Hello,

We supply trade colleges and exhibition halls. We would like a walking humanoid robot of adult size that greets visitors, hands things over and serves students as a machine to program. We expect to take 50 a year.

It should stand between 1.45 and 1.85 m tall, weigh no more than 65 kg with its battery, and walk through a doorway 700 mm wide. The floors are indoor, dry and level. It must reach at least 0.5 m from the shoulder and carry 3 kg in each hand, walking or standing, with fingers that close round a handle. It has to see a visitor's face, the room in front of it and the floor ahead, and it has to hear and speak.

We want three hours on a charge at an average draw of 240 W. Our chargers are for 48 V lithium packs. One person should be able to change the pack within five minutes. Visitors pull at anything loose, so no cable may show.

Somebody standing behind it must be able to cut every drive with one press, while the computer keeps running and its log is saved. The limbs must not drop freely when that happens. While students work on the robot it hangs from our gantry, which ends in two M8 eye bolts.

Our builder is a small machine shop. It can spare two fitters for this, so about one robot a week, and there is €20,000 for tooling in all. Each robot should cost no more than €60,000 to make.

Could you send us a design?

**Design reasoning**

## What the loads come to

I plan for 59 kg, with 13.7 kg in each leg, and for 65 kg with both hands full. Four postures set the drives.

- **One leg, hands empty.** The other 45.3 kg has its centre 190 mm from the standing hip, with hips 292 mm apart: 45.3 × 9.81 × 0.190 = 84 N m. Loads in the hands add 6 × 9.81 × 0.146 = 9, so 93 N m.
- **Crouch, hands full.** The shins lean 25°, so the knees stand 173 mm ahead of the ankles: 26.7 × 9.81 × 0.173 = 45 N m a knee.
- **Leaning on the toes.** With the centre of mass 75 mm ahead of the ankles and one foot down: 65 × 9.81 × 0.075 = 48 N m.
- **Arm straight out.** The load is 489 mm from the shoulder, 14.4 N m. The arm, taken as 5 kg centred 0.2 m out, adds 9.8. Together that is 24.2 N m.

## Drives on the joints, except at the ankle

There are 25 body axes: six a leg, five an arm, one waist and two neck. A knee could be pushed by a rod from a motor higher up, but over a fold of 130° the rod keeps at best cos 65° = 0.42 of its lever at the ends. A drive on the axis keeps all its torque, so every axis of the knees, hips, shoulders and elbows gets one.

The ankle is different. It pitches through only 75°, and one small drive on its axis gives 25 N m of the 48 needed. The foot hangs on a steel cross, and two drives stacked in the calf move it through cranks and ball-jointed rods, sharing both motions. With 34 mm cranks, the rods 37 mm behind the ankle and a tenth off for the linkage, they give 2 × 24.9 × 37/34 × 0.9 = 49 N m in pitch with the foot near level, and they keep their weight off the foot.

## One drive design in three diameters

Twenty-one different drives would swamp two fitters. Complete bought drives would come at their makers' lengths, with a margin paid 21 times. I build one hollow-shaft module from bought motors, reducers and bearings, in turned aluminium housings of 80, 100 and 114 mm.

A single planetary stage stops near 10:1, and two stages would lengthen every joint. One cycloidal stage gives 27:1 or 39:1 in 13.5 to 15.5 mm. At 85% efficiency:

- **Large, hip pitch and knee:** 2.9 × 27 × 0.85 = 66.6 N m rated, 185 peak. Bowing flat with full hands hanging asks about 54 a hip.
- **Medium, hip yaw and waist:** 46 rated, 129 peak. Upright, these axes only turn inertia.
- **Long, hip roll:** the medium motor's 46 N m can't hold 84, so this module has twice the magnet stack, for 86 rated and 195 peak.
- **Small, arms and ankles:** 24.9 rated, 69 peak.

Neck and forearm roll need little, so they have four bought 5 N m servos.

On one leg the hip pitch bearing carries about 444 N and 50 N m, equal to 0.44 + 2 × 50/78 = 1.7 kN on a bearing rated at 9.8 kN. Output torque goes by screw grip. Hip roll is the closest case: six M5 at 11 kN, friction 0.15, on a 24 mm radius hold 238 N m against the 195 peak. Pilots centre the links and dowels only clock them.

## Hands that hook a handle

Each finger has one 150 N linear actuator in the palm and a crossed link that curls the tip. The lever is shortest, 5.7 mm, at both ends of travel. That gives 0.86 N m. A straight finger is 82 mm long, and its 42 mm tip curls at 0.68 of the knuckle's rate there, so the tip pushes with 0.86/(0.082 + 0.68 × 0.042) = 7.8 N. Four fingers share 3 kg at 7.4 N each. A second actuator for the tip would have to lie in the first link, and its 45 mm case is longer than that link's 40 mm. The thumb has its actuator in its own base, and a servo that swings it.

## Milled bones, printed skins

Frame links need true bores and flat faces. Castings would need patterns, and at 50 a year the tooling money doesn't stretch to them. Links are milled from plate: 7075 in pelvis, legs and arms, 6061 in torso, neck, head and palms, where loads are lower. Pocket corners suit ordinary cutters. Several pieces serve both sides, such as the thigh beam, spine plate and forearm link. The thigh beam is weakest just above the knee, at 41.5 × 8 mm. Peak knee torque and one-legged standing together give about 157 MPa there, well under the alloy's yield of some 460 MPa. Fatigue isn't shown: every step repeats the load, and the beam thickens there from 8 to 46 mm at a sharp corner, which needs a fillet and a fatigue sum.

The skins and small plastic parts make 55 different shapes. Moulds would have €364 each to spend, which rules them out. They are printed in ABS, mostly 2.5 mm thick, and all but the black parts of the hands and hips are sanded and painted. Printed bearing faces are drawn back 0.1 mm, because prints come out full. The visor is drawn over a plug, and the soles are cut from rubber sheet.

## Wires through the shafts

A cable round the outside of a joint would show and snag. Each module is built with its own lead, 4 or 5 mm thick, drawn through a tube of 9 mm bore on the axis and plugged into the next module or its lead. The exceptions are the waist, built with the trunk in it, the upper ankle, whose lead leaves by the rear, and the lower ankle, which ends its chain.

Behind each hip a bend of the 5 mm lead would show between the hip's and the pelvis's covers. A small black cap, held to the hip bracket by two M2 screws, covers it and turns with it.

## Power, stop and gantry

A 48 V, 20 Ah pack holds 960 Wh. Three strings of 13 cells, 720 Wh, would last three hours only if run flat, so it has four. The 52 cells, each 21.5 × 71 mm, stand in two layers of five rows of six; the grip takes four of the 60 places, and the contacts, above the notch for the waist's cable, take two in each layer, so none is spare. The case is 118 mm deep, because 112 would leave 4.5 mm for its walls and the door's 7 mm threads. The pack slides from the back onto a blind-mate socket, so nothing is unplugged by hand. The stop button sits on the back, 1.27 m up, and opens the contactor that feeds all 37 drives. A separate outlet keeps the computer alive.

Brakes in 21 joints would add length, weight and cost. Instead each drive board shorts its motor's windings when power goes, so the joints sink against damping. Two M8 sockets on the top plate take the eye bolts, at 59 × 9.81/2 = 289 N each. They stand 35 mm tall, so the slings should pull straight up.

## Building and servicing

Modules are built and wired on the bench. The pelvis comes first, then the legs, the torso frame with the neck, the arms with their hands, the torso's covers and the head. Each limb is built aside, with most of its covers, and hung on its second drive. The battery and its door go in last. Encoders are zeroed once the screws are tight. Each module has an absolute encoder on its output, so its joint needs no homing. The foot's screws are reached through holes in its sole.

## Check against the brief

- **Height:** met, 1.65 m, between 1.45 and 1.85.
- **Mass:** 59 kg estimated, against 65; to be tested on a scale.
- **Doorway:** about 600 mm wide, which leaves 50 mm a side for the sway of walking; to be tested. The arms are carried 8.5° out, because hanging dead straight the upper arms would touch the chest.
- **Reach:** met, about 600 mm to the fingertip, against 500.
- **3 kg in each hand:** met on two feet at the legs, with the arms hanging. A step is covered by the hip's peak, but standing still on one leg is missed, 93 N m against 86, so the controller halts only on both feet. The shoulder has almost no margin at full stretch with the load in the palm, 24.2 against 24.9, so long holds are to be tested. A handle hooked on the fingers, 50 mm further out, asks 25.7, so a long hold there is missed; the controller bends the elbow and brings it in to 0.5 m. That still asks 14.7 + 9.8 = 24.5, hardly less than the motor's limit, so this hold is to be tested as well. No robot carries anything until these limits and the grip below run in its controller.
- **Handle grip:** to be tested. At the very tips it takes 7.4 N of 7.8, before friction; a handle nearer the knuckles is easier. The hand has to be programmed to seat it within 40 mm of them: 0.86/0.04 = 21 N a finger.
- **Three hours:** met by the sum. 960/240 is 4.0 h if the pack is run flat; about five sixths of that, 3.3 h, is usable. The pack's maker has to confirm the layout of the cells.
- **48 V charger:** met if it ends its charge at 54.6 V, as 13 cells in series need; its plug is to be agreed.
- **Pack change:** four screws and no plugs; five minutes to be tested.
- **Seeing, hearing, speaking:** stereo camera, lidar, microphones and speaker are fitted. The speaker sits behind a closed chest shell, which needs sound holes. How well the stereo camera sees a face through the tinted visor is to be tested. The depth camera looks level from 1.04 m, so how near the feet it sees the floor is to be tested too.
- **No cable in view:** missed at the thumb, whose 1.5 mm lead crosses about 12 mm of open gap to the palm. A folded rubber boot has to close the gap, which grows to about 25 mm as the thumb swings out. The other leads run inside; the gaps at bent hips and knees are to be tested.
- **Stop:** one press cuts every drive and leaves the computer on: met while the one contactor is sound. If its contacts weld, nothing is cut, so a second has to stand in series. The damped sinking is to be tested. Without brakes, a stopped robot off its tether goes down. Near people it has to walk on slack slings under a rolling frame, and hang there for a pack change; how that frame passes the doorway is to be worked out.
- **Gantry:** met for thread and hanging weight, 289 N against the 1.4 kN that an M8 eye bolt takes straight up; the jerk of a fall into the slings is to be tested. Missed for free use of the head: slings that pull straight up graze the ear pods and stand in a turning head's way, so the controller holds the neck still on the tether until the sockets stand further apart, clear of the turning head, on a wider top plate. A falling robot pulls them aslant, so they also have to be braced against bending.
- **Walking, greeting, handing over:** to be tested once the controller's software is written.
- **Programming by students:** missed. The computer has Ethernet and USB, but no port reaches the outside; one has to be added at the back.
- **One robot a week:** to be tested; bench-built modules serve it.
- **€60,000 and €20,000:** not costed; parts, hours and tooling have to be priced before release. The shared module design, shared plates, printed skins and lack of moulds serve them.

Other trade-offs: the wrist has no bending joint. The chin meets the collar at about 18° of nod, short of the servo's 25°. The ankle loses roll when the toes point far down. The controller keeps out of these corners.

Not yet in the model that follows, and to be done next:

1. Design and load-test the catching frame.
2. Re-space and brace the hoist points.
3. Hide the thumb leads.
4. Round the thigh beam's corner, and add the second contactor, the speaker's holes and the students' port.

All four hold up its release.

design.py (build123d, millimetres) builds the pieces and their assembly, and ends with product, the parts list, where each made piece names the folder of its shop programs. Its other words: bodies: what moves as one, the first standing still; joins: how the copies of a body hold; joints: a tree, each at 0 in the pose drawn; loops: pins that close a linkage; couples: gears, screws, belts and cables; cables: drawn only; order: each copy with the way it comes from, and how far; show: about six seconds of the product at work; yearly: how many are made in a year; spec: the ratings, loads, sizes and flows of such a product; drives: what moves each axis; tools: tool points with their payload; balances: it walks, flies, swims or balances. Part 1 of 5:

FILE: design.py
"""Full-size humanoid robot: 25 body axes and two hands of six drives each.

x points to the robot's left, y to its back. A limb's pieces are drawn for the left side, hanging straight,
about the centre of the joint that carries them.
"""

import math
from bisect import bisect
from collections import defaultdict, namedtuple
from functools import cache, wraps
from itertools import accumulate

from build123d import *


X, Y, Z = Vector(1, 0, 0), Vector(0, 1, 0), Vector(0, 0, 1)
LEFT, RIGHT = 1, -1
CUT, KEEP = Mode.SUBTRACT, Mode.INTERSECT

# ---------------------------------------------------------------- skeleton: each centre from the one before

PELVIS = (0, 0, 900)  # from the floor
HIP = (146, 0, 0)
KNEE = (-7, 0, -400)
ANKLE = (-8, 0, -410)
WAIST = (0, 0, 148)  # from the pelvis, the waist's output face
NECK = (0, 0, 407)  # from the waist, the nodding axis
SHOULDER = (201, 0, 264)  # from the waist
ELBOW = (0, -10, -200)  # the offset lets the arm fold
WRIST = (0, 0, -234)

# Ranges from the straight pose; the controller keeps two axes out of the corners where their links would meet
RANGE = {"waist": (-90, 90), "neck yaw": (-60, 60), "neck pitch": (-25, 25),
         "shoulder pitch": (-60, 170), "shoulder roll": (-10, 140), "arm yaw": (-90, 90), "elbow": (0, 125), "forearm roll": (-90, 90),
         "hip pitch": (-30, 110), "hip roll": (-20, 45), "hip yaw": (-45, 45), "knee": (0, 130), "ankle pitch": (-50, 25), "ankle roll": (-25, 25),
         "finger": (0, 80), "thumb swing": (0, 65), "thumb bend": (0, 60)}
POSE = {"neck yaw": -3,
        "left shoulder pitch": 0, "left shoulder roll": 8.5, "left arm yaw": 0, "left elbow": 5, "left forearm roll": 0,
        "right shoulder pitch": 42, "right shoulder roll": 27, "right arm yaw": 2, "right elbow": 110, "right forearm roll": 58,
        "left finger": 5, "right finger": 10, "left thumb bend": 16, "right thumb bend": 12, "left thumb swing": 0, "right thumb swing": 10}

# ---------------------------------------------------------------- joint modules

Motor = namedtuple("Motor", "d stack length gap_d bore rim rated peak rpm stator_grams rotor_grams")
Gears = namedtuple("Gears", "ratio width pin_circle roller throw grams")  # one cycloidal stage: ratio + 1 rollers in the ring, two opposed discs on the eccentric
Size = namedtuple("Size", "name family d motor gears bearing_bore bearing_kn pilot out_circle out_screw seat seat_circle seat_screw rear_circle rear_screw rear_angles")
LARGE = Size("Large", "Large", 114, Motor(100, 18, 28, 75, 62, 2.5, 2.9, 8.1, 2000, 520, 190), Gears(27, 15.5, 78, 4, 0.9, 540), 70, 9.8, 44, 58, 6, 8, 104, 5, 107, 4, (45, 135))
MEDIUM = Size("Medium", "Medium", 100, Motor(85, 13, 24, 63, 51, 2.2, 1.4, 3.9, 2400, 334, 120), Gears(39, 15.5, 69, 3, 0.6, 420), 60, 8.7, 34, 48, 5, 7, 92, 4, 92, 4, (40, 100, 160))
SMALL = Size("Small", "Small", 80, Motor(70, 10, 20, 51, 40, 2, 0.75, 2.1, 3200, 185, 72), Gears(39, 13.5, 50, 2, 0.45, 190), 40, 5.8, 20, 31, 4, 7, 72, 4, 75, 3, (45, 135))
# Hip roll holds 84 N m on one leg: the medium module with twice the stack, its peak set by the board's 30 A
LONG = MEDIUM._replace(name="Long", motor=Motor(85, 26, 37, 63, 51, 2.2, 2.6, 5.9, 2400, 560, 210))
EFFICIENCY = 0.85  # of the cycloidal gears
NOSE = 2  # the housing's pilot stands so far out of its mounting face
RETAINER = 4  # depth of the output bearing under that face
SLIM_BEARING = 8  # width and section of the crossed roller bearings
SEAL_WIDTH, SEAL_SECTION, SEAL_FLOOR = 3.5, 3.5, -2
LAND = 3.25  # of the output bearing's outer ring: so much of its face bears on the ring gear and on the retainer
CARRIER_PILOT, SHAFT_FLATS = 1.5, 14  # the carrier's lip in the output bearing; across the flats that drive the eccentric
BOND = 0.1  # the stator's seat is so much wider, for the adhesive
DOWEL, DOWEL_ANGLE, REAR_DOWEL, REAR_DOWEL_R = 4, 90, 3, 34.5  # they clock outputs, seats and rear caps; the torque goes by the grip of class 12.9 screws
OUTPUT_DOWEL_LENGTH, SEAT_DOWEL_LENGTH, REAR_DOWEL_LENGTH, DOWEL_PROUD = 28, 10, 8, 4
BEARING_6802 = (15, 24, 5)
WEB = 6  # between gear room and motor room
CAP_DEPTH, CAP_FLOOR, CAP_SPIGOT, CAP_BORE, CAP_WINDOW, CAP_NOTCH = 11, 2, 1.5, 20, 34, 28
TUBE_D, TUBE_BORE, SHAFT_BORE = 11, 9, 12
MOTOR_RING, OUTPUT_RING, RING_WIDTH = (26, 36), (11, 22), 3  # encoder rings: bore, outside
BOARD = 1.6
DRIVE_BOARD_D, DRIVE_BOARD_BORE, DRIVE_BOARD_CIRCLE, DRIVE_BOARD_ANGLES = 66, 11, 58, (65, 180, 295)
PHASE_ANGLES, PHASE_LEAD_R, TRUNK_LEADS, LEAD_HOLE = (90, 180, 270), 22.6, ((11, 2.8), (11, -2.8)), 2.15  # where wires are soldered in
GROMMET_D, GROMMET_LIP = 14, 1  # grips the through lead in the board's bore
MAIN_CORE, TRUNK_CORE, LEG_TRUNK, ARM_TRUNK, DATA, LEAD = 7, 3.2, 5, 4, 3, 1.5  # cable diameters
PLAY = 0.03  # comes off a pilot
DOWEL_ROOM = 0.2  # in a link's hole for a clocking dowel: the pilot alone centres the link
TIGHT = 0.02  # of a press fit

# Bought servo actuators of neck and forearms
SERVO_D, SERVO_LENGTH, SERVO_OUT_D, SERVO_OUT, SERVO_OUT_CIRCLE, SERVO_REAR_CIRCLE, SERVO_BORE, SERVO_PILOT = 52, 44, 32, 4, 24, 42, 8, 14
SERVO_RATED, SERVO_PEAK, SERVO_SPEED = 5, 14, 600

# Screws, class 12.9, set with thread lock where they clamp metal: pitch, clearance hole, head, counterbore
PITCH = {2: 0.4, 2.5: 0.45, 3: 0.5, 4: 0.7, 5: 0.8, 6: 1, 8: 1.25}
CLEAR = {2: 2.4, 2.5: 2.9, 3: 3.4, 4: 4.5, 5: 5.5, 6: 6.6}
HEAD = {2: 3.8, 2.5: 4.5, 3: 5.5, 4: 7, 5: 8.5, 6: 10}
COUNTERBORE = {2: 4.4, 2.5: 5, 3: 6, 4: 7.5, 5: 9, 6: 10.8}
KEY = {2: 1.5, 2.5: 2, 3: 2.5, 4: 3, 5: 4, 6: 5}
TAPPING_D, TAPPING_PILOT = 2.9, 2.3

# ---------------------------------------------------------------- covers

WALL, SEAM = 2.5, 0.8
RELIEF = 0.1  # a print is so much fuller where it isn't sanded: its bearing faces are drawn back
PRINT_PLAY, BOND_LINE = 0.24, 0.18  # round a printed spigot or edge; between the halves of the head
POST_D, WELL_D, WELL_FLOOR, RIB = 10, 6.4, 3, 9
SPLIT = 5  # front and back halves meet so far behind the middle

HEAD_ROWS = ((-35, -88, 88, -119, 94, (2.2, 2.4), -32), (195, -88, 88, -118, 94, (2.2, 2.4), -31))
HEAD_ENDS, HEAD_SPLIT = dict(start=(122, "chin"), end=(88, "dome")), 26
VISOR_RIM, VISOR_TILT = (0, -93, -19), 10  # a point of the rim's plane, and its lean
HEAD_MIDDLE, VISOR_INSIDE = (0, -10, 72), (0.974, 0.979, 0.982)  # the visor's inside is the head, shrunk about its middle
EAR, EAR_D, EAR_SEAT, EAR_HEIGHT = (-14, 80), 72, 89.5, 12
NECK_D, NECK_FOOT, NECK_TOP = 114, -55, 28

TORSO_ROWS = ((-24, -58, 58, -66, 62, 2.3, 0), (-12, -78, 78, -84, 78, 2.6, 0), (8, -98, 98, -97, 90, 2.8, 0), (32, -105, 105, -102, 96, 2.8, 0), (56, -112, 112, -105, 99, 2.8, 0),
              (105, -128, 128, -108, 102, 2.8, 0), (155, -139, 139, -109, 104, 2.8, 0), (215, -139, 139, -105, 102, 3, 0), (255, -136, 136, -98, 96, 3, 0), (300, -135, 135, -84, 84, 3, 0))
CHEST_ROWS = ((40, -112, 112, -109, 102, 2.8, 0), (62, -120, 120, -112, 105, 2.8, 0), (105, -138, 138, -117, 108, 2.7, 0), (150, -151, 151, -120, 110, 2.6, 0),
              (195, -154, 154, -119, 110, 2.6, 0), (228, -149, 149, -114, 107, 2.7, 0), (266, -141, 141, -101, 99, 3, 0))
CHEST_TOP = ((0, 257), (60, 256), (100, 253), (128, 241), (146, 216), (160, 180))
CHEST_ARCH = ((0, 133), (36, 127), (72, 109), (100, 82), (110, 68))
WAIST_OPENING = tuple((z, -66, 66, -73, 68, 2.45, 0) for z in (-30, -10))
CHEST_SEAM, CHEST_SEAM_LEAN = ((78, -107, 108), (134, -72, 218)), 30  # its ends, and how far its face is turned from y
BACK_SEAM, CHEST_FLOOR = 175, 100  # under this floor the raised panel is solid
YOKE_ROWS = ((250, -148, 148, -109, 107, 3, 0), (290, -152, 152, -101, 100, 3.2, 0), (322, -153, 153, -88, 88, 3.4, 0), (336, -142, 142, -79, 80, 3.2, 0),
             (351, -92, 92, -66, 68, 2.5, 0))
YOKE_EDGE = ((0, 260), (65, 263), (108, 272), (138, 292), (156, 322))
MICROPHONE, MICROPHONE_RING = (22, 198), 6  # x, z; radius of its ring of holes
DOME_Z, DOME_D, BEZEL_D, BEZEL_Y = 57, 70, 86, -104
CAMERA, CAMERA_Y, CAMERA_Z = (90, 24, 20), -80, -10  # the depth camera's size and middle
DOOR = (78, 8, 188)  # half width, bottom, top
STOP_BUTTON = (0, 106, 226)

PELVIS_ROWS = ((-54, -72, 72, -86, 84, 3.8, 0), (0, -74, 74, -93, 90, 3.8, 0), (40, -75, 75, -93, 90, 3.8, 0), (65, -79, 79, -90, 86, 3.4, 0),
               (90, -92, 92, -90, 80, 3, 0), (110, -101, 101, -91, 76, 2.8, 0), (122, -104, 104, -90, 74, 2.7, 0))
PELVIS_FACET = ((-90.5, 94), (-79, 122))  # a facet's crease and its end: y, z
HIP_ROWS = ((-134, -76, 74, -77, 74, 2.5, 0), (-108, -72, 74, -79, 76, (3, 2.7), -10), (-80, -64, 73, -80, 75, (3.6, 2.8), -22), (-50, -57, 71, -80, 73, (4, 2.8), -31),
            (-22, -53, 69, -79, 70, (4.2, 2.7), -37), (61, -45, 67, -78, 66, (4.4, 2.6), -42))
HIP_ENDS = dict(end=(58, "z"))
THIGH_ROWS = ((14, -22, 30, -60, 6, 2.8, -26), (42, -29, 40, -68, 15, 2.8, -26), (65, -45, 54, -71, 25, 2.8, -21), (90, -53, 59, -73, 32, 2.6, -16), (120, -55, 62, -74, 42, 2.6, -10),
              (155, -60, 69, -75, 54, 2.6, -5), (195, -64, 75, -76, 65, 2.6, 0), (230, -67, 79, -77, 71, 2.5, 0), (264.5, -69, 81, -77, 74, 2.5, 0))
THIGH_SPLIT = 3
KNEE_D, KNEE_BARREL, KNEE_EAR = 130, (-24, 59), (-59, -32.5)
SHIN_ROWS = ((-387.5, -53, 37, -46, 54, 3.4, 0), (-364, -55, 39, -48, 56, 3.4, 0), (-320, -54, 38, -50, 56, 3.4, 0), (-285, -55, 39, -54, 58, 3.6, 0), (-250, -59, 44, -61, 65, 3.8, 0),
             (-215, -64, 49, -65, 68, (4, 3.6), 0), (-175, -68, 54, -66, 69, (4, 3.3), 0), (-135, -70, 57, -67, 68, (4, 3.2), 0), (-100, -66, 57, -67, 56.5, (4.8, 3), 0),
             (-65, -61, 57, -66, 37, 3, -8), (-24, -57, 56, -64, 12, 3, -20))
SHIN_ENDS, SHIN_SPAN = dict(start=(6, "flat")), (-380, -40)
SHIN_CUFF = ((-382, -51, 35, -42, 51, 3.4, 0), (-350, -59, 43, -53, 60, 3.4, 0))  # the bevel over the ankle
GUARD_ROWS = ((-300, -58, 43, -56, 30, 3.4, 0), (-250, -63, 48, -66, 30, 3.6, 0), (-200, -69, 55, -71, 30, 3.3, 0), (-150, -73, 60, -75, 30, 3, 0), (-100, -71, 62, -84, 30, 2.6, 0),
              (-55, -65, 62, -89, 30, 2.4, 0), (-10, -60, 60, -84, 30, 2.4, 0), (26, -54, 54, -70, 30, 2.4, 0))
GUARD_EDGE = ((0, 19), (18, 13), (36, -8), (51, -38), (56, -64), (50, -86), (35, -110), (23, -134), (17, -175), (13, -225), (14, -248), (18, -266), (13, -283), (0, -290))  # half widths
GUARD_RIM, GUARD_STEP = ((0, 12), (15, 7), (31, -11), (45, -38), (53, -62), (60, -76)), 1.3  # the cap stands on a lower rim
GUARD_LEAN = 0.025  # its tail follows the shin inward
DIMPLE_PITCH, DIMPLE_D, DIMPLE_DEPTH = 7, 4, 0.8
SHOE_ROWS = ((-85, -56, 59, -178, 76, 2.7, -45), (-68, -58, 58, -176, 76, 2.7, -45), (-52, -60, 55, -160, 75, 2.7, -35), (-36, -60, 52, -122, 73, 2.8, -22),
             (-14, -57, 48, -98, 70, 3, -12), (6, -52, 46, -90, 66, 3.3, -10), (34, -46, 43, -86, 61, 3.4, -10))
SHOE_COLLAR = ((-82, 25), (-67, 15), (-51, -2), (-22, -13), (30, -18), (90, -30))  # the tongue stands clear of the leaning shin

SHOULDER_BACK = 35
SHOULDER_ROWS = ((-65, -53, 53, -53, 53, 2, 0), (-48, -53, 53, -53, 53, 2, 0), (-23, -54, 62, -47, 47, 2.8, 0), (49, -57, 76, -49, 49, 3.5, 0))
ARM_ROWS = ((-114, -47, 47, -49, 49, 2.5, 0), (-72, -51, 51, -54, 54, 2.7, 0), (-40, -53, 53, -59, 55, 3.1, 0), (-6, -53, 53, -61, 55, 3.3, 0))
ARM_EDGE = ((-56, -70), (-42, -52), (-24, -27), (0, -14), (26, -15), (56, -27))
ELBOW_ROWS = ((-204, -40, 50, -36, 22, 2.8, -4), (-170, -46, 52, -33, 39, (2.6, 3.8), 0), (-150, -47, 51, -35, 45, (2.5, 3.2), 0), (-132, -47, 49, -44, 47, 2.5, 0), (-115, -47, 47, -49, 49, 2.5, 0))
ELBOW_D, ELBOW_BARREL, ELBOW_EAR, ELBOW_CAP_D = 91, (-49, 27), (33, 53), 58
FOREARM_ROWS = ((-230, -35, 35, -34, 33, 2.4, 0), (-208, -38, 38, -36, 40, 2.6, 0), (-185, -37, 37, -36, 39, 2.6, 0), (-140, -41, 42, -39, 44, 2.7, 0),
                (-100, -46, 47, -42, 49, 2.8, 0), (-66, -47, 47, -32, 50, (2.8, 3), 2), (-30, -45, 46, -19, 44, (2.8, 3.4), 4))
FOREARM_ENDS = dict(start=(4, "flat"))
FOREARM_FACETS = (((-36.5, -206), (-29.5, -230)), ((40.5, -203), (29.5, -230)), ((-33, -66), (-20, -40)), ((49.5, -50), (38, -30)))  # at cuff and elbow, front and back
PALM_ROWS = ((-68, -11, 25, -42, 42, 5, 0), (-50, -13, 26, -42, 42, 4.5, 0), (-28, -14, 26, -42, 42, 4.5, 0), (-17, -14, 26, -40, 41, 4.5, 0), (-7.5, -13, 25, -33, 33, 4, 0))
PALM_WALL, PALM_SPLIT = 1.6, 18

# ---------------------------------------------------------------- frame links

DECK_BACK, DECK_GROOVE = 51, (11, 5.5)  # y of the deck's edge under the waist; width and depth of the trunk's way
PELVIS_SIDE, PELVIS_HALF, DECK_Z, DECK, RABBET, DECK_SCREW_Y = (77, 85), 45, 60, 8, 1, 39  # x of a side plate, half depth of the frame, underside and thickness of the deck
HIP_SEAT, HIP_HUB, HIP_CORNER = -37, -60, (76, -58)  # y of the roll module's face, x of the pitch output, top and bottom of the bracket there
HIP_BACK, HIP_LEAD_SCREWS = 38, ((-55, 9), (-55, -9))  # radius of the bracket's back about the pitch axis; x and z of the lead cap's screws
HIP_YOKE, YOKE_FOOT, YOKE_HALF = (-60, -45), (-133, -123), 33
THIGH_PLATE, THIGH_HEAD, THIGH_HALF, THIGH_NECK, THIGH_RIB = (-31, -23), (177, 187), 28, 18, 15
SHIN_HUB, SHIN_HALF, SHIN_WAIST, SHIN_DEPTH, SHIN_SEAT = (-42, -32), 47, 24, 13, 16
ANKLE_DRIVES = (-132, -216)  # z under the knee
CRANK, CRANK_DROP, CRANK_THICK = 34, 12, 8  # radius, degrees under level at rest, thickness
HEEL_PIN = (25, 37)  # x and y of the rod ends on the foot
ANKLE_PIN, CROSS_FLAT, CROSS_HALF = 12, 13, 15
BUSH_D, BUSH_FLANGE, BUSH_LIP, BUSH_LENGTH = 14, 20, 1, 9  # flanged composite bush 12 x 14 x 9
END_PLAY = 0.1
BALL_D, BALL_WIDTH, BALL_NECK, EYE_D, EYE_WIDTH, EYE_STUD, ROD_START = 14, 12, 8.4, 20, 5, (14, 36), 22  # rod end M6 with a necked ball
CONE_D, CONE_HEIGHT = 14, 3  # the hardened spacer that spreads the ball's load on the aluminium
BALL_STANDOFF = BALL_WIDTH / 2 + CONE_HEIGHT
TIE_ROD_D, ROD_THREAD, THIN_NUT = 10, 17, 3
SOLE, FOOT_TOP, FOOT_HEEL = 5, -76, 68
TOE_BLOCK, HEEL_BLOCK = (-38, -16), (16, 44)  # the toe block takes the leg's thrust as the heel lifts
TOE_SCREWS_Y, HEEL_SCREWS_Y, BLOCK_SCREWS_X = -21, 30, 12
BASE_PLATE, TOP_PLATE, SPINE, SPINE_DEPTH, SPINE_TOP, CHEST_PLATE = 10, 8, (68, 76), 48, 306, 6
BASE_SCREWS_Y, TOP_SCREWS_Y, CHEST_SCREWS_Z = (-36, 0, 36), (-38, 38), (28, 118, 222)
HOIST, HOIST_THREAD, HOIST_HEX, HOIST_HEIGHT = (90, 22), 8, 13, 35  # sockets for two M8 eye bolts: the tether, and the hoist when the robot is off
NECK_BRACKET_Z, NECK_FOOT_PLATE, NECK_FOOT_BACK, NECK_SERVO_X = -45, 8, 28, -20
HEAD_SHELF, HEAD_SHELF_Z = (-34, 20), 70
SHOULDER_SEAT, SHOULDER_HUB = 28, (-51, -42)
ARM_PLATE, ARM_FOOT, ARM_FOOT_FRONT = (36, 44), (-66, -58), 39
ELBOW_PLATE, ELBOW_HEAD = (32, 40), (-148, -140)
FOREARM_PLATE, FOREARM_RIB, FOREARM_HALF, FOREARM_FOOT = (24, 31), 19, 15, (-186, -180)

# Where each drive sits in the link that carries it: its mounting face, z toward the output, x toward its plugs
HIP_PITCH_DRIVE = Plane((PELVIS_SIDE[0], 0, 0), x_dir=Y, z_dir=X)
WAIST_DRIVE = Plane((0, 0, WAIST[2] - MEDIUM.seat - 1), x_dir=Y, z_dir=Z)
HIP_ROLL_DRIVE = Plane((0, HIP_SEAT, 0), x_dir=-X, z_dir=-Y)
HIP_YAW_DRIVE = Plane((-KNEE[0], 0, YOKE_FOOT[0] - KNEE[2] - MEDIUM.seat - 1), x_dir=X, z_dir=Z)
KNEE_DRIVE = Plane((THIGH_PLATE[1], 0, 0), x_dir=Z, z_dir=-X)
ANKLE_DRIVE = [Plane((ANKLE[0], SHIN_SEAT, z), x_dir=way, z_dir=Y) for z, way in zip(ANKLE_DRIVES, (Z, -Z))]
SHOULDER_PITCH_DRIVE = Plane((SHOULDER[0] + SHOULDER_HUB[0] - SMALL.seat - 1, 0, SHOULDER[2]), x_dir=-Z, z_dir=X)
SHOULDER_ROLL_DRIVE = Plane((0, SHOULDER_SEAT, 0), x_dir=-X, z_dir=Y)
ARM_YAW_DRIVE = Plane((0, 0, ELBOW_HEAD[1] + SMALL.seat + 1), x_dir=Y, z_dir=-Z)
ELBOW_DRIVE = Plane((FOREARM_PLATE[0], 0, 0), x_dir=-Z, z_dir=X)
# The same for the servos, from the rear face
WRIST_SERVO = Plane((0, 0, FOREARM_FOOT[0]), x_dir=-X, z_dir=-Z)
NECK_YAW_SERVO = Plane((0, 0, SPINE_TOP + TOP_PLATE), x_dir=-Y, z_dir=Z)
NECK_PITCH_SERVO = Plane((NECK_SERVO_X, 0, 0), x_dir=-Y, z_dir=X)
# Where each driven link lies on an output: z away from the drive, x through a screw
HIP_PITCH_HUB = Plane((HIP_HUB, 0, 0), x_dir=Z, z_dir=X)
WAIST_HUB = Plane.XY
HIP_ROLL_HUB = Plane((0, HIP_YOKE[1], 0), x_dir=X, z_dir=-Y)
HIP_YAW_HUB = Plane((0, 0, YOKE_FOOT[0]), x_dir=X, z_dir=Z)
KNEE_HUB = Plane((SHIN_HUB[1], 0, 0), x_dir=Y, z_dir=-X)
SHOULDER_PITCH_HUB = Plane((SHOULDER_HUB[0], 0, 0), x_dir=-Z, z_dir=X)
SHOULDER_ROLL_HUB = Plane((0, ARM_PLATE[0], 0), x_dir=X, z_dir=Y)
ARM_YAW_HUB = Plane((0, 0, ELBOW_HEAD[1]), x_dir=Y, z_dir=-Z)
ELBOW_HUB = Plane((ELBOW_PLATE[0], *ELBOW[1:]), x_dir=Y, z_dir=X)
WRIST_HUB = Plane((0, 0, 0), x_dir=X, z_dir=-Z)
NECK_YAW_HUB = Plane((0, 0, NECK_BRACKET_Z), x_dir=X, z_dir=Z)
NECK_PITCH_HUB = Plane((NECK_SERVO_X + SERVO_LENGTH + SERVO_OUT, 0, 0), x_dir=Y, z_dir=X)
SEAT_FLOOR, REAR_FLOOR, HUB_FLOOR = 3, {3: 5, 4: 4}, {4: 4, 5: 4, 6: 4}  # metal under the screw heads

# ---------------------------------------------------------------- hands. A digit is drawn along x from its knuckle, and bends toward y

Digit = namedtuple("Digit", "name first second")
FINGER, THUMB = Digit("Finger", 40, 42), Digit("Thumb", 28, 22)
KNUCKLES = {"index": (-30, -82), "middle": (-10, -85), "ring": (10, -83), "little": (30, -77)}  # y and z from the wrist
FINGER_HALF, LUG, CHEEK, FINGER_PIN = 8, (2.2, 4.6), 4.8, 2.5
LEVER, CURL_LEVER, LEVER_ANGLE = 7.5, 6, 130  # the actuator's lever and those of the curling link
ACTUATOR, ACTUATOR_Y, ACTUATOR_HALF, ACTUATOR_SCREWS, CARTRIDGE_FLOOR = (-60, -15), (-11.5, -1.5), 6, (-52, -24), 4
CARTRIDGE_GROOVE, KNUCKLE_FILLET = 2, 1.6  # depth of a finger's seat in the palm frame; root of the knuckle
ACTUATOR_NEWTONS, ACTUATOR_SPEED = 150, 16
WRIST_D, WRIST_FLANGE, TONGUE, PALM_SCREWS = 50, 7, (11, 16), ((-6, -15), (6, -15))
PALM_PLATE, PALM_RIB_X, PALM_RIBS = (16, 20), 3, (-20, 0, 20)
THUMB_AXIS, THUMB_KNUCKLE, THUMB_LEAN, THUMB_ARM = (-3, -31), (-32, -72), 15, (-19, -12)  # x, y from the wrist; x from that axis, z
THUMB_SERVO_Z, THUMB_SERVO_SCREWS = (-46, -20), ((-20, -38), (0, -38))
THUMB_HORN, THUMB_HORN_THICK = ((0, 0, 4), (-12, 0, 2.5)), 3  # the servo's metal horn
THUMB_STAY, THUMB_PIN, THUMB_PIN_LENGTH = (-53.5, -49.5), 3, 10  # the lower arm and its pivot
THUMB_LEAD, THUMB_LEAD_AT = (-17, -27), -49  # y and z of its hole in the palm; where it leaves the actuator
HAND_BOARD, HAND_BOARD_AT, HAND_BOARD_HOLES = (30, 36), (20, -38), (-14, 14)
WRIST_SOCKET, HAND_SOCKETS = (-11.3, 11), (*((11.3, v) for v in (13.6, 6.7, -0.2)), *((-11.3, v) for v in (0.2, -6.7, -13.6)))  # on that board

# ---------------------------------------------------------------- supply, computer and sensors

BATTERY, BATTERY_BACK, BATTERY_SCREW_Z = (134, 118, 172), 72, 96
BATTERY_SOCKET, BATTERY_SOCKET_Z, BATTERY_SOCKET_SCREWS = (32, 32, 14), 106, 23  # the pack slides onto it
BATTERY_PANEL, BATTERY_PANEL_Y, BATTERY_PANEL_Z = (60, 30), 94, 77  # power button and charge socket, at a window in the door
COMPUTER, COMPUTER_FEET, COMPUTER_SCREWS = (110, 90, 60), 14, (44, 26)
POWER_BOARD, POWER_BOARD_Z, POWER_BOARD_HOLES, SPACER = (120, 84), 166, (54, 36), 6
PLUG_HOLES = {3.8: ((-35, -25), (-35, -14.1)), 2.7: ((37, -26.5), (44.2, -26.5)), 2.4: ((-26.4, 13.75), (26.4, 10.75), (21, -13.25)),  # XT90, XT60, fuse holders
              3: ((-55.3, -1.1), (55.3, -6), (-10, 37.3), (22.65, 37.3), (33.35, 37.3))}  # pegs of the Micro-Fit plugs
PELVIS_BOARD, PELVIS_BOARD_Z, PELVIS_BOARD_HOLES, PELVIS_BOARD_NOTCH = (76, 44), 46, (14, 18), (14, 11)  # behind the deck; the trunk passes the notch
PELVIS_INLET, PELVIS_OUTLETS = 28, (-28, 30)  # x on that board: the trunk's plug; the waist's, and either leg's
PELVIS_PLUG_HOLES, PELVIS_DATA_SOCKET = {2.7: ((24.4, 5), (31.6, 5))}, (0, 6.5)
HAND_CONVERTER = (14, 24, 40)
LIDAR, LIDAR_SCREWS = (65, 37), (18, 24)  # side and depth of its base
CONVERTER, CONTACTOR, BRICK_Z, BRICK_SCREWS = (24, 58, 64), (36, 40, 56), 160, 38
SPEAKER_Z, SPEAKER_D = 250, 40
CAMERA_SCREWS, HEAD_CAMERA, HEAD_CAMERA_Y, HEAD_CAMERA_SCREWS = 22.5, (80, 22, 22), -23, 15
IMU, IMU_AT, IMU_SCREWS = (30, 14, 9), (62, 0), 21
MICROPHONE_D, MICROPHONE_Y = 16, -111


# ---------------------------------------------------------------- sculpted bodies

UPRIGHT = Plane((0, 0, 0), x_dir=(0, 0, 1), z_dir=(0, 1, 0))  # rows: z, x0, x1, front, back, fullness, y of the widest line
LENGTHWISE = Plane((0, 0, 0), x_dir=(0, -1, 0), z_dir=(0, 0, 1))  # rows: -y, x0, x1, bottom, top, fullness, z of the widest line
SIDEWAYS = Plane.XY  # rows: x, front, back, bottom, top, fullness, z of the widest line
FAR = 600  # beyond every cover


def section(x, y0, y1, z0, z1, n, mid):
    """The outline across X at x: y0 to y1 wide at height mid, z0 to z1 high. n, above and below: 2 an ellipse, 3 full, 6 nearly square."""
    y, half, edges = (y0 + y1) / 2, (y1 - y0) / 2, []
    for high, power in zip((z1 - mid, z0 - mid), n):
        turns = [k * math.pi / 200 for k in range(201)]
        rise = [abs(math.sin(t)) ** (2 / power) if 0 < k < 200 else 0 for k, t in enumerate(turns)]
        fine = [(y + half * math.copysign(abs(math.cos(t)) ** (2 / power), math.cos(t)), mid + high * r) for t, r in zip(turns, rise)]
        run = [0, *accumulate(math.dist(a, b) for a, b in zip(fine, fine[1:]))]
        spots = [(bisect(run, s := run[-1] * k / 10) - 1, s) for k in range(1, 10)]
        inner = [[a + (b - a) * (s - run[i]) / (run[i + 1] - run[i]) for a, b in zip(fine[i], fine[i + 1])] for i, s in spots]
        ways = [Vector(0, 0, math.copysign(run[-1] / 10, way * high)) for way in (1, -1)]
        edges.append(Edge.make_spline([Vector(x, *p) for p in (fine[0], *inner, fine[-1])], ways, parameters=list(range(11)), scale=False))
    return Wire(edges)


def rounded(row, depth, how):
    """Rows that close an end over depth: as a "dome", as a "chin" near the front, as a barrel about "y" or "z", or "flat" with an edge of that radius."""
    x, y0, y1, z0, z1, n, mid = row
    y, z, out = (y0 + y1) / 2, z0 + 0.18 * (z1 - z0) if how == "chin" else mid, []
    for f in (0.12, 0.2, 0.3, 0.4, 0.5, 0.6, 0.7, 0.8, 0.87, 0.93, 0.97, 0.99, 1):
        fy, fz = {"y": (1 - (1 - f) ** 2 * 0.7, f), "z": (f, 1 - (1 - f) ** 3 * 0.6), "flat": (1, 1)}.get(how, (f, f))
        edge = abs(depth) * (1 - f) * (how == "flat")
        out.append((x + depth * (1 - math.sqrt(1 - f * f)), y + (y0 - y) * fy + edge, y + (y1 - y) * fy - edge, z + (z0 - z) * fz + edge, z + (z1 - z) * fz - edge, n, z + (mid - z) * fz))
    return out


def even(rows):
    """Rows at even steps, on curves that pass through the given ones and never overshoot them."""
    flat = [(*r[:5], *(r[5] if isinstance(r[5], tuple) else (r[5], r[5])), r[6]) for r in rows]
    steps = [math.hypot(b[0] - a[0], max(abs(v - u) for u, v in zip(a[1:5], b[1:5]))) for a, b in zip(flat, flat[1:])]
    rates = [[(v - u) / h for u, v in zip(a, b)] for a, b, h in zip(flat, flat[1:], steps)]
    slopes = [rates[0], *([2 * p * q / (p + q) if p * q > 0 else 0 for p, q in zip(a, b)] for a, b in zip(rates, rates[1:])), rates[-1]]
    out, count = [], min(max(round(sum(steps) / 17), 12), 24)
    for i in range(count):
        s, k = i * sum(steps) / (count - 1), 0
        while k < len(steps) - 1 and s > steps[k]:
            s, k = s - steps[k], k + 1
        t, h = s / steps[k], steps[k]
        r = [(1 + 2 * t) * (1 - t) ** 2 * a + t * (1 - t) ** 2 * h * p + t * t * (3 - 2 * t) * b + t * t * (t - 1) * h * q for a, b, p, q in zip(flat[k], flat[k + 1], slopes[k], slopes[k + 1])]
        out.append((*r[:5], (r[5], r[6]), r[7]))
    return out


@cache
def laid(rows, wall=0, start=None, end=None):
    """The rows of a body, or with a wall those of the room inside it, which runs past an open end."""
    if wall:
        near = [(rows[max(k - 1, 0)], rows[min(k + 1, len(rows) - 1)]) for k in range(len(rows))]
        rows = [(r[0], *(r[i] + wall * math.hypot(1, (b[i] - a[i]) / (b[0] - a[0])) * (1 if i % 2 else -1) for i in range(1, 5)), *r[5:]) for r, (a, b) in zip(rows, near)]
    rows = list(rows)
    for way, how in ((1, start), (-1, end)):
        first, *rest = rows[::way]
        first = (first[0] + way * (wall if how else -(wall > 0)), *first[1:])
        rows = ((rounded(first, way * max(how[0] - wall, 1), how[1]) if how else [first]) + rest)[::way]
    return even(rows)


@cache
def body(rows, wall=0, start=None, end=None, along="z"):
    """A smooth solid through rows. start, end: (depth, how) closes that end."""
    at = {"z": UPRIGHT, "y": LENGTHWISE, "x": SIDEWAYS}[along]
    return Solid.make_loft([at * section(*r) for r in laid(rows, wall, start, end)])


def block(x=(-FAR, FAR), y=(-FAR, FAR), z=(-FAR, FAR)):
    """A box between the given faces."""
    return Solid.make_box(x[1] - x[0], y[1] - y[0], z[1] - z[0], Plane((x[0], y[0], z[0])))


def rod(d, start, way, length=FAR):
    """A cylinder from start along way."""
    return Solid.make_cylinder(d / 2, length, Plane(start, z_dir=way))


def drum(d, x0, x1, edges=(0, 0), y=0, z=0):
    """A barrel about a line along x, with an edge radius at each end."""
    solid = rod(d, (x0, y, z), X, x1 - x0)
    for k, r in zip((0, -1), edges):
        if r:
            solid = solid.fillet(r, solid.edges().filter_by(GeomType.CIRCLE).group_by(Axis.X)[k])
    return solid


def prism(way, runs, span=(-FAR, FAR)):
    """An outline drawn through along "x" (points y, z), "y" (x, z) or "z" (x, y). A point is a corner, a list of points a curve."""
    k = "xyz".index(way)
    lift = lambda p: Vector(*p[:k], span[0], *p[k:])
    runs = [[lift(p) for p in (run if isinstance(run, list) else [run])] for run in runs]
    edges = []
    for run, after in zip(runs, runs[1:] + runs[:1]):
        edges += [Edge.make_spline(run)] if len(run) > 1 else []
        edges += [Edge.make_line(run[-1], after[0])] if (run[-1] - after[0]).length > 0 else []
    return Solid.extrude(Face(Wire(edges)), (X, Y, Z)[k] * (span[1] - span[0]))


def both(points):
    """A curve's points from its end at -x, through the middle, to its end at +x."""
    return [(-x, z) for x, z in points[:0:-1]] + list(points)


# ---------------------------------------------------------------- features

BASE = (Align.CENTER, Align.CENTER, Align.MIN)


def handed(make):
    """A piece drawn for the left side; RIGHT gives its mirror image."""
    left = cache(make)

    @wraps(make)
    def piece(side=LEFT):
        return left() if side == LEFT else mirror(left(), about=Plane.YZ)

    return piece


def level(z):
    return Plane.XY.offset(z)


def ring(circle, count, first=0):
    """Points on a bolt circle."""
    return [polar(circle / 2, first + 360 * k / count) for k in range(count)]


def polar(r, angle):
    return r * math.cos(math.radians(angle)), r * math.sin(math.radians(angle))


def lifted(way, level, point):
    """A point (u, v) of the plane square to "x" (y, z), "y" (x, z) or "z" (x, y)."""
    k = "xyz".index(way)
    return Vector(*point[:k], level, *point[k:2])


def corners(points):
    """A polygon's corners (u, v, radius), anticlockwise, as the circles that its outline runs round."""
    circles = []
    for a, (u, v, r), b in zip(points[-1:] + points[:-1], points, points[1:] + points[:1]):
        back, on = Vector(a[0] - u, a[1] - v).normalized(), Vector(b[0] - u, b[1] - v).normalized()
        centre = Vector(u, v) + (back + on).normalized() * (r / math.sin(math.radians(back.get_angle(on) / 2)))
        circles.append((centre.X, centre.Y, r if on.cross(back).Z > 0 else -r))
    return circles


def rectangle(u, v, r):
    return corners([(u[0], v[0], r), (u[1], v[0], r), (u[1], v[1], r), (u[0], v[1], r)])


def outline(way, level, circles):
    """The face inside a line drawn taut round circles (u, v, r), anticlockwise. r = 0 is a sharp corner, r < 0 a hollow one."""
    if len(circles) == 1:
        return Face(Wire.make_circle(circles[0][2], Plane(lifted(way, level, circles[0]), z_dir=lifted(way, 1, (0, 0)))))
    runs = []
    for (u0, v0, r0), (u1, v1, r1) in zip(circles, circles[1:] + circles[:1]):
        out = math.atan2(v1 - v0, u1 - u0) - math.acos((r0 - r1) / math.hypot(u1 - u0, v1 - v0))
        runs.append([lifted(way, level, (u + r * math.cos(out), v + r * math.sin(out))) for u, v, r in ((u0, v0, r0), (u1, v1, r1))])
    edges = []
    for (a, b), (c, _) in zip(runs, runs[1:] + runs[:1]):
        edges += [Edge.make_line(a, b)] + ([Edge.make_tangent_arc(b, b - a, c)] if (c - b).length > 1e-4 else [])
    return Face(Wire(edges))


def slab(way, span, circles):
    return Solid.extrude(outline(way, span[0], circles), lifted(way, span[1] - span[0], (0, 0)))


def pad(way, span, circles, mode=Mode.ADD):
    """Extrudes an outline between two levels."""
    extrude(outline(way, span[0], circles), amount=span[1] - span[0], dir=lifted(way, 1, (0, 0)), mode=mode)


def turned(profile, mode=Mode.ADD):
    """Revolves a profile of (r, z) about z."""
    revolve(Face(Wire.make_polygon([Vector(r, 0, z) for r, z in profile])), axis=Axis.Z, mode=mode)


def holes(way, span, points, d):
    """Plain holes between two levels."""
    add([rod(d, lifted(way, min(span), p), lifted(way, 1, (0, 0)), abs(span[1] - span[0])) for p in points], mode=CUT)


def tapped(way, level, depth, points, m):
    """Blind threads from a face; the drill goes three pitches further. A negative depth runs against the axis."""
    holes(way, (level, level + depth), points, m)
    holes(way, (level, level + depth + math.copysign(3 * PITCH[m], depth)), points, m - PITCH[m])


def tapped_under(wells):
    """The frame's threads for a cover's screws."""
    for f in wells:
        add([rod(f.m, f.at, -f.way, 2 * f.m), rod(f.m - PITCH[f.m], f.at, -f.way, 2 * f.m + 3 * PITCH[f.m])], mode=CUT)


# ---------------------------------------------------------------- joint module. z = 0 is the mounting face, the output points to +z

Levels = namedtuple("Levels", "out bearing gears web stack rotor end rear")


def levels(size):
    """z of the output face, and of the rear side of each thing in the stack."""
    motor = size.motor
    bearing = -RETAINER - SLIM_BEARING
    gears = bearing - size.gears.width
    stack = gears - WEB - 1 - (motor.length + motor.stack) / 2
    end = gears - WEB - 1 - motor.length - 2.5
    return Levels(size.seat + 1, bearing, gears, gears - WEB, stack, stack - 2, end, end - CAP_DEPTH)


def bearing_d(size):
    return size.bearing_bore + 2 * SLIM_BEARING


def stator_seat(size):
    return size.motor.d + BOND


def thread_d(size):
    """The retainer's thread, pitch 1."""
    return bearing_d(size) + 2


def nose_d(size):
    return thread_d(size) + 4


def flange_d(size):
    return size.bearing_bore + 6


def rear_points(size):
    return [polar(size.rear_circle / 2, s * a) for a in size.rear_angles for s in (1, -1)]


def gear_pins(size):
    return ring(bearing_d(size) - 8, 4, 45)


def dowel_point(circle, side=LEFT):
    return polar(circle / 2, side * DOWEL_ANGLE)


def carrier_pilot(size):
    """Bore and outside of the carrier's lip."""
    return size.bearing_bore - 2 * CARRIER_PILOT, size.bearing_bore - PLAY


def tube(bore, outside, z0, z1):
    turned([(bore / 2, z0), (outside / 2, z0), (outside / 2, z1), (bore / 2, z1)])


def make_housing(size):
    """One bore takes the ring gear and, standing on it, the output bearing."""
    at, motor = levels(size), size.motor
    r, nose, front = size.d / 2, (nose_d(size) - PLAY) / 2, at.stack + motor.stack
    thread, seat, stator, room = thread_d(size) / 2, bearing_d(size) / 2, stator_seat(size) / 2, motor.d / 2 - motor.rim + 0.5
    small, width = BEARING_6802[1] / 2, BEARING_6802[2]
    with BuildPart() as housing:
        turned([(thread + 0.6, NOSE), (nose - 0.4, NOSE), (nose, NOSE - 0.4), (nose, 0), (r - 0.5, 0), (r, -0.5), (r, at.bearing + 2), (seat + 3, at.bearing + 2),
                (seat + 3, at.web + 4), (r, at.web + 4), (r, at.end + 0.5), (r - 0.5, at.end), (stator + 0.4, at.end), (stator, at.end + 0.4), (stator, front), (room, front),
                (room, at.web), (small - 1.5, at.web), (small - 1.5, at.gears - width), (small, at.gears - width), (small, at.gears - 0.4), (small + 0.4, at.gears),
                (seat, at.gears), (seat, -RETAINER - 0.4), (seat + 0.4, -RETAINER), (thread, -RETAINER), (thread, NOSE - 0.6)])
        holes("z", (0, at.bearing + 2), ring(size.seat_circle, 6), size.seat_screw)
        holes("z", (0, at.bearing + 2), [dowel_point(size.seat_circle)], DOWEL - TIGHT)
        tapped("z", at.end, 2 * size.rear_screw + 2, rear_points(size), size.rear_screw)
        holes("z", (at.gears, at.web), gear_pins(size), 4.1)  # the ring gear's torque pins
    return housing.part


def make_retainer(size):
    """Screwed into the housing with thread lock: it clamps the output bearing on the ring gear, and carries the seal."""
    r, lip, seal, land = thread_d(size) / 2, flange_d(size) / 2 + 0.5, flange_d(size) / 2 + SEAL_SECTION, bearing_d(size) / 2 - LAND
    with BuildPart() as retainer:
        turned([(seal + 0.3, NOSE), (r - 0.7, NOSE), (r, NOSE - 0.7), (r, -1.6), (r - 1.2, -2.8), (r - 1.2, -RETAINER), (land, -RETAINER), (land - 0.3, 0.3 - RETAINER), (lip, 0.3 - RETAINER),
                (lip, SEAL_FLOOR), (seal, SEAL_FLOOR), (seal, NOSE - 0.5)])
        holes("z", (-RETAINER, SEAL_FLOOR), ring(2 * lip + 3.2, 2), 1.6)  # for the pin spanner
    return retainer.part


def make_output_flange(size):
    at = levels(size)
    r, seat, pilot, small = flange_d(size) / 2, size.bearing_bore / 2, (size.pilot - PLAY) / 2, BEARING_6802[1] / 2
    floor, step, step_z = at.bearing + BEARING_6802[2], carrier_pilot(size)[0] / 2 - 0.1, at.bearing + CARRIER_PILOT + 0.2
    with BuildPart() as flange:
        turned([(pilot - 2.5, at.out + 2), (pilot - 0.5, at.out + 2), (pilot, at.out + 1.5), (pilot, at.out), (r - 0.5, at.out), (r, at.out - 1.2), (r, -RETAINER), (seat, -RETAINER),
                (seat, step_z + 0.5), (seat - 0.5, step_z), (step, step_z), (step, at.bearing), (small + 0.4, at.bearing), (small, at.bearing + 0.4), (small, floor), (small - 1.5, floor), (small - 1.5, floor + 1),
                (TUBE_D / 2 + 0.3, floor + 1), (TUBE_D / 2, floor + 1.3), (TUBE_D / 2, 0), (pilot - 2.5, 0)])
        holes("z", (at.bearing, at.out), ring(size.out_circle, 6), CLEAR[size.out_screw] - 0.2)
        holes("z", (at.bearing, at.out), [dowel_point(size.out_circle)], DOWEL - TIGHT)
    return flange.part


def make_cable_tube(size):
    """Bonded into the output flange; it leads the harness through the rotor and carries the output encoder's ring."""
    end, r, bore = levels(size).end + 2, TUBE_D / 2 - 0.02, TUBE_BORE / 2
    with BuildPart() as sleeve:
        turned([(bore, -1.5), (bore + 0.4, 0), (r - 0.3, 0), (r, -0.6), (r, end + 0.3), (r - 0.3, end), (bore + 0.4, end), (bore, end + 1.5)])  # flared for the lead
    return sleeve.part


def make_rotor_shaft(size):
    at, motor = levels(size), size.motor
    r, seat, hub, shoulder = BEARING_6802[0] / 2, (motor.bore - PLAY) / 2, (MOTOR_RING[0] - PLAY) / 2, at.gears - BEARING_6802[2]
    tip, front, end = at.bearing + BEARING_6802[2], at.rotor + motor.stack + 4, at.end + 2
    with BuildPart() as shaft:
        turned([(SHAFT_BORE / 2, tip), (r - 0.4, tip), (r, tip - 0.4), (r, shoulder), (r + 1.25, shoulder), (r + 1.25, front + 1.5), (seat + 1, front + 1.5), (seat + 1, front), (seat, front),
                (seat, at.rotor + 0.4), (seat - 0.4, at.rotor), (hub + 1, at.rotor), (hub + 1, end + RING_WIDTH), (hub, end + RING_WIDTH), (hub, end + 0.3), (hub - 0.3, end),
                (OUTPUT_RING[1] / 2 + 0.7, end), (OUTPUT_RING[1] / 2 + 0.7, end + RING_WIDTH + 1), (SHAFT_BORE / 2, end + RING_WIDTH + 1)])
        if motor.bore > 45:
            holes("z", (at.rotor, front + 1.5), ring(motor.bore / 2 + 14, 6), motor.bore // 2 - 19)  # lightening
        add([block(x=sorted((s * SHAFT_FLATS / 2, s * FAR)), z=(at.gears + 0.5, FAR)) for s in (1, -1)], mode=CUT)  # flats that drive the eccentric
    return shaft.part


def make_rear_cap(size):
    at = levels(size)
    room, floor, ledge = size.motor.d / 2 - 1.5, at.rear + CAP_FLOOR, at.end - 0.5 - BOARD
    with BuildSketch(Plane.XY.offset(floor)) as bay:
        Circle(room - 0.5)
        with Locations([Rot(0, 0, a) * Pos(DRIVE_BOARD_CIRCLE / 2 + 20, 0) for a in DRIVE_BOARD_ANGLES]):
            SlotCenterToCenter(40, 6, mode=CUT)  # the board's posts
        fillet([v for v in bay.vertices() if math.hypot(v.X, v.Y) > room - 0.6 and abs(v.Y) > 0.01], 2.1)
    with BuildPart() as cap:
        with Locations((0, 0, at.rear)):
            Cylinder(size.d / 2, CAP_DEPTH, align=BASE)
            Cylinder(size.motor.d / 2, CAP_DEPTH + CAP_SPIGOT, align=BASE)
            Cylinder(CAP_BORE / 2, CAP_DEPTH, align=BASE, mode=CUT)
        extrude(bay.sketch, amount=2 * CAP_DEPTH, mode=CUT)
        holes("z", (ledge, 0), [(0, 0)], 2 * room)
        pad("z", (floor, 0), rectangle((0, size.d), (-CAP_WINDOW / 2, CAP_WINDOW / 2), 0), CUT)  # window for the plugs
        if size is not SMALL:
            pad("z", (at.rear, floor), rectangle((CAP_NOTCH, size.d), (-CAP_WINDOW / 2, CAP_WINDOW / 2), 5.5), CUT)  # a finger's way to them
        if size is not LARGE:
            holes("z", (at.rear, at.rear + REAR_DOWEL_LENGTH - DOWEL_PROUD + 1), [(-REAR_DOWEL_R, 0)], REAR_DOWEL - TIGHT)
        holes("z", (at.rear, ledge), [polar(DRIVE_BOARD_CIRCLE / 2, a) for a in DRIVE_BOARD_ANGLES], 2.5)
        holes("z", (at.rear, at.end), rear_points(size), CLEAR[size.rear_screw])
        if size is not MEDIUM:
            for u, v in rear_points(size):  # the screw heads lie in notches
                pad("z", (at.rear, at.rear + size.rear_screw + 0.5), [(k * u, k * v, HEAD[size.rear_screw] / 2 + 0.5) for k in (1, 1.3)], CUT)
    return cap.part


def make_drive_board():
    with BuildPart() as board:
        tube(DRIVE_BOARD_BORE, DRIVE_BOARD_D, 0, BOARD)
        holes("z", (0, BOARD), [polar(DRIVE_BOARD_CIRCLE / 2, a) for a in DRIVE_BOARD_ANGLES], 2.7)
        holes("z", (0, BOARD), [*TRUNK_LEADS, *(polar(PHASE_LEAD_R, a) for a in PHASE_ANGLES)], LEAD_HOLE)
    return board.part


def make_stator(size):
    """Bought: laminations and potted windings."""
    motor, z = size.motor, levels(size).stack
    tall, outer, inner = (motor.length - motor.stack) / 2, motor.d / 2 - motor.rim, motor.gap_d / 2 + 1.3
    with BuildPart() as stator:
        tube(motor.gap_d, motor.d, z, z + motor.stack)
        turned([(inner, z - tall + 1.5), (inner + 1.5, z - tall), (outer - 1.5, z - tall), (outer, z - tall + 1.5),
                (outer, z + motor.stack + tall - 1.5), (outer - 1.5, z + motor.stack + tall), (inner + 1.5, z + motor.stack + tall), (inner, z + motor.stack + tall - 1.5)])
    return stator.part


def make_rotor(size):
    """Bought: a steel ring with magnets."""
    motor, z = size.motor, levels(size).rotor
    with BuildPart() as rotor:
        tube(motor.bore, motor.gap_d - 1.2, z, z + motor.stack + 4)
    return rotor.part

def make_ring_gear(size):
    """Bought with eccentric and carrier as one cycloidal set."""
    at, r = levels(size), (bearing_d(size) - PLAY) / 2
    bore, land = size.gears.pin_circle / 2 - size.gears.roller / 2, bearing_d(size) / 2 - LAND
    with BuildPart() as gear:
        turned([(r - 7, at.gears), (r, at.gears), (r, at.bearing), (land, at.bearing), (land, at.bearing - 0.5), (bore, at.bearing - 0.5), (bore, at.gears + 1), (r - 7, at.gears + 1)])
        add([rod(4, (*p, at.gears + 1), -Z, 5) for p in gear_pins(size)])
    return gear.part


def make_carrier(size):
    """Two plates, joined through the two cycloid discs by six hollow pins that take the output screws; drawn as one body"""
    at, gears = levels(size), size.gears
    with BuildPart() as carrier:
        tube(BEARING_6802[0] + 5, gears.pin_circle - gears.roller - 2 * gears.throw, at.gears + 1.5, at.bearing)
        tube(*carrier_pilot(size), at.bearing, at.bearing + CARRIER_PILOT)
        holes("z", (at.bearing, at.gears), ring(size.out_circle, 6), size.out_screw)
        holes("z", (at.bearing, at.bearing - DOWEL_PROUD), [dowel_point(size.out_circle)], DOWEL + PLAY)
    return carrier.part


def make_eccentric(size):
    """Two cams, half a turn apart, on one sleeve; their needle rollers belong to the discs."""
    at, d, throw = levels(size), BEARING_6802[0], size.gears.throw
    middle = (at.gears + at.bearing) / 2
    with BuildPart() as eccentric:
        pad("z", (at.gears, at.bearing), [(0, 0, d / 2 + 1.25)])
        for s, span in ((1, (at.gears + 2, middle)), (-1, (middle, at.bearing - 2))):
            pad("z", span, [(s * throw, 0, d / 2 + 2.4 - throw)])
        holes("z", (at.gears, at.gears + 1), [(0, 0)], d - TIGHT)
        add(rod(d - TIGHT, (0, 0, at.gears), Z) & block(x=(-SHAFT_FLATS / 2, SHAFT_FLATS / 2)), mode=CUT)
    return eccentric.part


def make_roller_ring(size, outer):
    """One ring of the crossed roller bearing; the rollers are drawn as a ridge on the inner one."""
    z, pitch, ridge = levels(size).bearing, (size.bearing_bore + SLIM_BEARING) / 2, 2
    mid, top = z + SLIM_BEARING / 2, z + SLIM_BEARING
    with BuildPart() as race:
        if outer:
            turned([(pitch + 0.25, z), (bearing_d(size) / 2, z), (bearing_d(size) / 2, top), (pitch + 0.25, top), (pitch + 0.25, mid + ridge), (pitch + 0.25 + ridge, mid), (pitch + 0.25, mid - ridge)])
        else:
            turned([(size.bearing_bore / 2, z), (pitch - 0.25, z), (pitch - 0.25, mid - ridge), (pitch + 0.2, mid - ridge), (pitch + 0.2 + ridge, mid), (pitch + 0.2, mid + ridge), (pitch - 0.25, mid + ridge), (pitch - 0.25, top), (size.bearing_bore / 2, top)])
    return race.part


def make_ball_race(outer):
    bore, outside, width = BEARING_6802
    with BuildPart() as race:
        tube(*((bore + 3, outside) if outer else (bore, bore + 2.9)), 0, width)
    return race.part


def make_lip_seal(size):
    r, outside, top = flange_d(size) / 2, flange_d(size) / 2 + SEAL_SECTION, SEAL_FLOOR + SEAL_WIDTH
    with BuildPart() as seal:
        turned([(r + 0.6, top), (outside, top), (outside, SEAL_FLOOR), (outside - 0.9, SEAL_FLOOR), (outside - 0.9, top - 1), (r + 1.4, top - 1), (r + 0.9, top - 3), (r, top - 3), (r, top - 2.4)])
    return seal.part


def make_encoder_ring(sizes):
    with BuildPart() as scale_ring:
        tube(*sizes, 0, RING_WIDTH)
    return scale_ring.part


def make_grommet(lead):
    """z = 0 is the board's underside."""
    with BuildPart() as grommet:
        tube(lead, DRIVE_BOARD_BORE, 0, BOARD)
        for z in (-GROMMET_LIP, BOARD):
            tube(lead, GROMMET_D, z, z + GROMMET_LIP)
    return grommet.part



def in_plane(plane, points, z=0):
    return [plane.from_local_coords((u, v, z)) for u, v in points]


def screw_holes(plane, points, m, floor, depth):
    """Counterbored holes from the face in that plane outward."""
    for p in in_plane(plane, points):
        add([rod(CLEAR[m], p, plane.z_dir, floor)] + ([rod(COUNTERBORE[m], p + plane.z_dir * floor, plane.z_dir, depth - floor)] if depth > floor else []), mode=CUT)


def pilot_bore(plane, d, depth):
    add([rod(d, plane.origin, plane.z_dir, depth), Solid.make_cone(d / 2 + 0.4, d / 2, 0.4, plane)], mode=CUT)


def dowel_holes(plane, points, d, depth):
    add([rod(d + DOWEL_ROOM, p, plane.z_dir, depth) for p in in_plane(plane, points)], mode=CUT)


def seat_for(drive, size):
    """Takes a module by its front face: the bore for its nose, six screws, and its dowel on the left or the right limb."""
    dowel_holes(drive, [dowel_point(size.seat_circle, s) for s in (LEFT, RIGHT)], DOWEL, size.seat)
    pilot_bore(drive, nose_d(size), size.seat)
    screw_holes(drive, ring(size.seat_circle, 6), size.seat_screw, SEAT_FLOOR, size.seat)


def behind(plane, z=0):
    """The plane at that z, looking the other way."""
    return Plane(plane.from_local_coords((0, 0, z)), x_dir=plane.x_dir, z_dir=-plane.z_dir)


def rear_seat_for(drive, size, thick, floor=None):
    """Takes a module by its rear cap: a spigot, the dowel, and the cap's screws."""
    face = behind(drive, levels(size).rear)
    dowel_holes(face, [(-REAR_DOWEL_R, 0)], REAR_DOWEL, thick)
    add(rod(CAP_BORE - PLAY, face.origin, drive.z_dir, CAP_SPIGOT))
    add(rod(CAP_BORE - 6, face.origin + drive.z_dir * CAP_SPIGOT, face.z_dir, thick + CAP_SPIGOT), mode=CUT)
    screw_holes(face, rear_points(size), size.rear_screw, floor or REAR_FLOOR[size.rear_screw], thick)


def hub_for(hub, size, thick):
    """Goes on a module's output: the bore for its pilot, the dowel, and six screws."""
    dowel_holes(hub, [dowel_point(size.out_circle)], DOWEL, thick)
    pilot_bore(hub, size.pilot, thick)
    screw_holes(hub, ring(size.out_circle, 6), size.out_screw, HUB_FLOOR[size.out_screw], thick)


def servo_seat_for(servo, thick, floor=SEAT_FLOOR):
    add(rod(SERVO_PILOT, servo.origin, -servo.z_dir, thick), mode=CUT)
    screw_holes(behind(servo), ring(SERVO_REAR_CIRCLE, 4, 45), 3, floor, thick)


def servo_hub_for(hub, thick, floor=SEAT_FLOOR):
    pilot_bore(hub, SERVO_PILOT, thick)
    screw_holes(hub, ring(SERVO_OUT_CIRCLE, 4, 45), 3, floor, thick)


def front_and_back(wells):
    """Threads on both edges, so that one link serves both sides."""
    return wells + [Fix((x, -y, z), -way) for (x, y, z), way, *_ in wells]


def four(u, v):
    return [(u, v), (-u, v), (-u, -v), (u, -v)]


# Pelvis
DECK_SCREWS = four(sum(PELVIS_SIDE) / 2, DECK_SCREW_Y)
IMU_POINTS = [(IMU_AT[0], IMU_AT[1] + s * IMU_SCREWS / 2) for s in (1, -1)]
PELVIS_BOARD_PLANE = Plane((0, DECK_BACK + SPACER, PELVIS_BOARD_Z), x_dir=-X, z_dir=Y)
PELVIS_BOARD_POINTS = [(s * PELVIS_BOARD_HOLES[0], PELVIS_BOARD_Z + PELVIS_BOARD_HOLES[1]) for s in (1, -1)]


def make_pelvis_side():
    h, r = DECK_Z + RABBET, LARGE.d / 2 + 1.5
    with BuildPart() as side:
        pad("x", PELVIS_SIDE, corners([(PELVIS_HALF, -h, 0), (r + 2, 0, 40), (PELVIS_HALF, h, 0), (-PELVIS_HALF, h, 0), (-r - 2, 0, 40), (-PELVIS_HALF, -h, 0)]))
        pad("x", PELVIS_SIDE, [(0, 0, r)])
        seat_for(HIP_PITCH_DRIVE, LARGE)
        for s in (1, -1):
            tapped("z", s * h, -s * 12, DECK_SCREWS[::3], 5)
    return side.part


def pelvis_plate(s):
    """The deck (1) or the keel (-1) across the two sides."""
    pad("z", sorted((s * DECK_Z, s * (DECK_Z + DECK))), rectangle((-PELVIS_SIDE[1], PELVIS_SIDE[1]), (-PELVIS_HALF, PELVIS_HALF), 2))
    for span in ((PELVIS_SIDE[0], FAR), (-FAR, -PELVIS_SIDE[0])):
        add(block(x=span, z=sorted((s * DECK_Z, s * (DECK_Z + RABBET)))), mode=CUT)
    holes("z", (s * DECK_Z, s * (DECK_Z + DECK)), DECK_SCREWS, CLEAR[5])


def tongue(half, root, tip, r):
    """A tongue toward -y from the edge at root, with hollow corners."""
    return corners([(-half - 20, root + 5, 0), (-half - 20, root, 0), (-half, root, r), (-half, tip, r), (half, tip, r), (half, root, r), (half + 20, root, 0), (half + 20, root + 5, 0)])


def make_pelvis_deck():
    span = (DECK_Z, DECK_Z + DECK)
    with BuildPart() as deck:
        pelvis_plate(1)
        for turn in (1, -1):
            pad("z", span, [(turn * u, turn * v, r) for u, v, r in corners([(-36, -40, 0), (-36, -PELVIS_HALF, 0), (-30, -PELVIS_HALF, 8), (-22, -DECK_BACK, 8), (22, -DECK_BACK, 8), (30, -PELVIS_HALF, 8), (36, -PELVIS_HALF, 0), (36, -40, 0)])])
        rear_seat_for(WAIST_DRIVE, MEDIUM, DECK)
        pad("z", (DECK_Z, DECK_Z + DECK_GROOVE[1]), [(0, y, DECK_GROOVE[0] / 2) for y in (0, 2 * DECK_BACK)], CUT)  # the trunk's way
        holes("z", span, IMU_POINTS, 3)
        tapped("y", DECK_BACK, -7, PELVIS_BOARD_POINTS, 3)
        tapped_under(PELVIS_WELLS)
    return deck.part
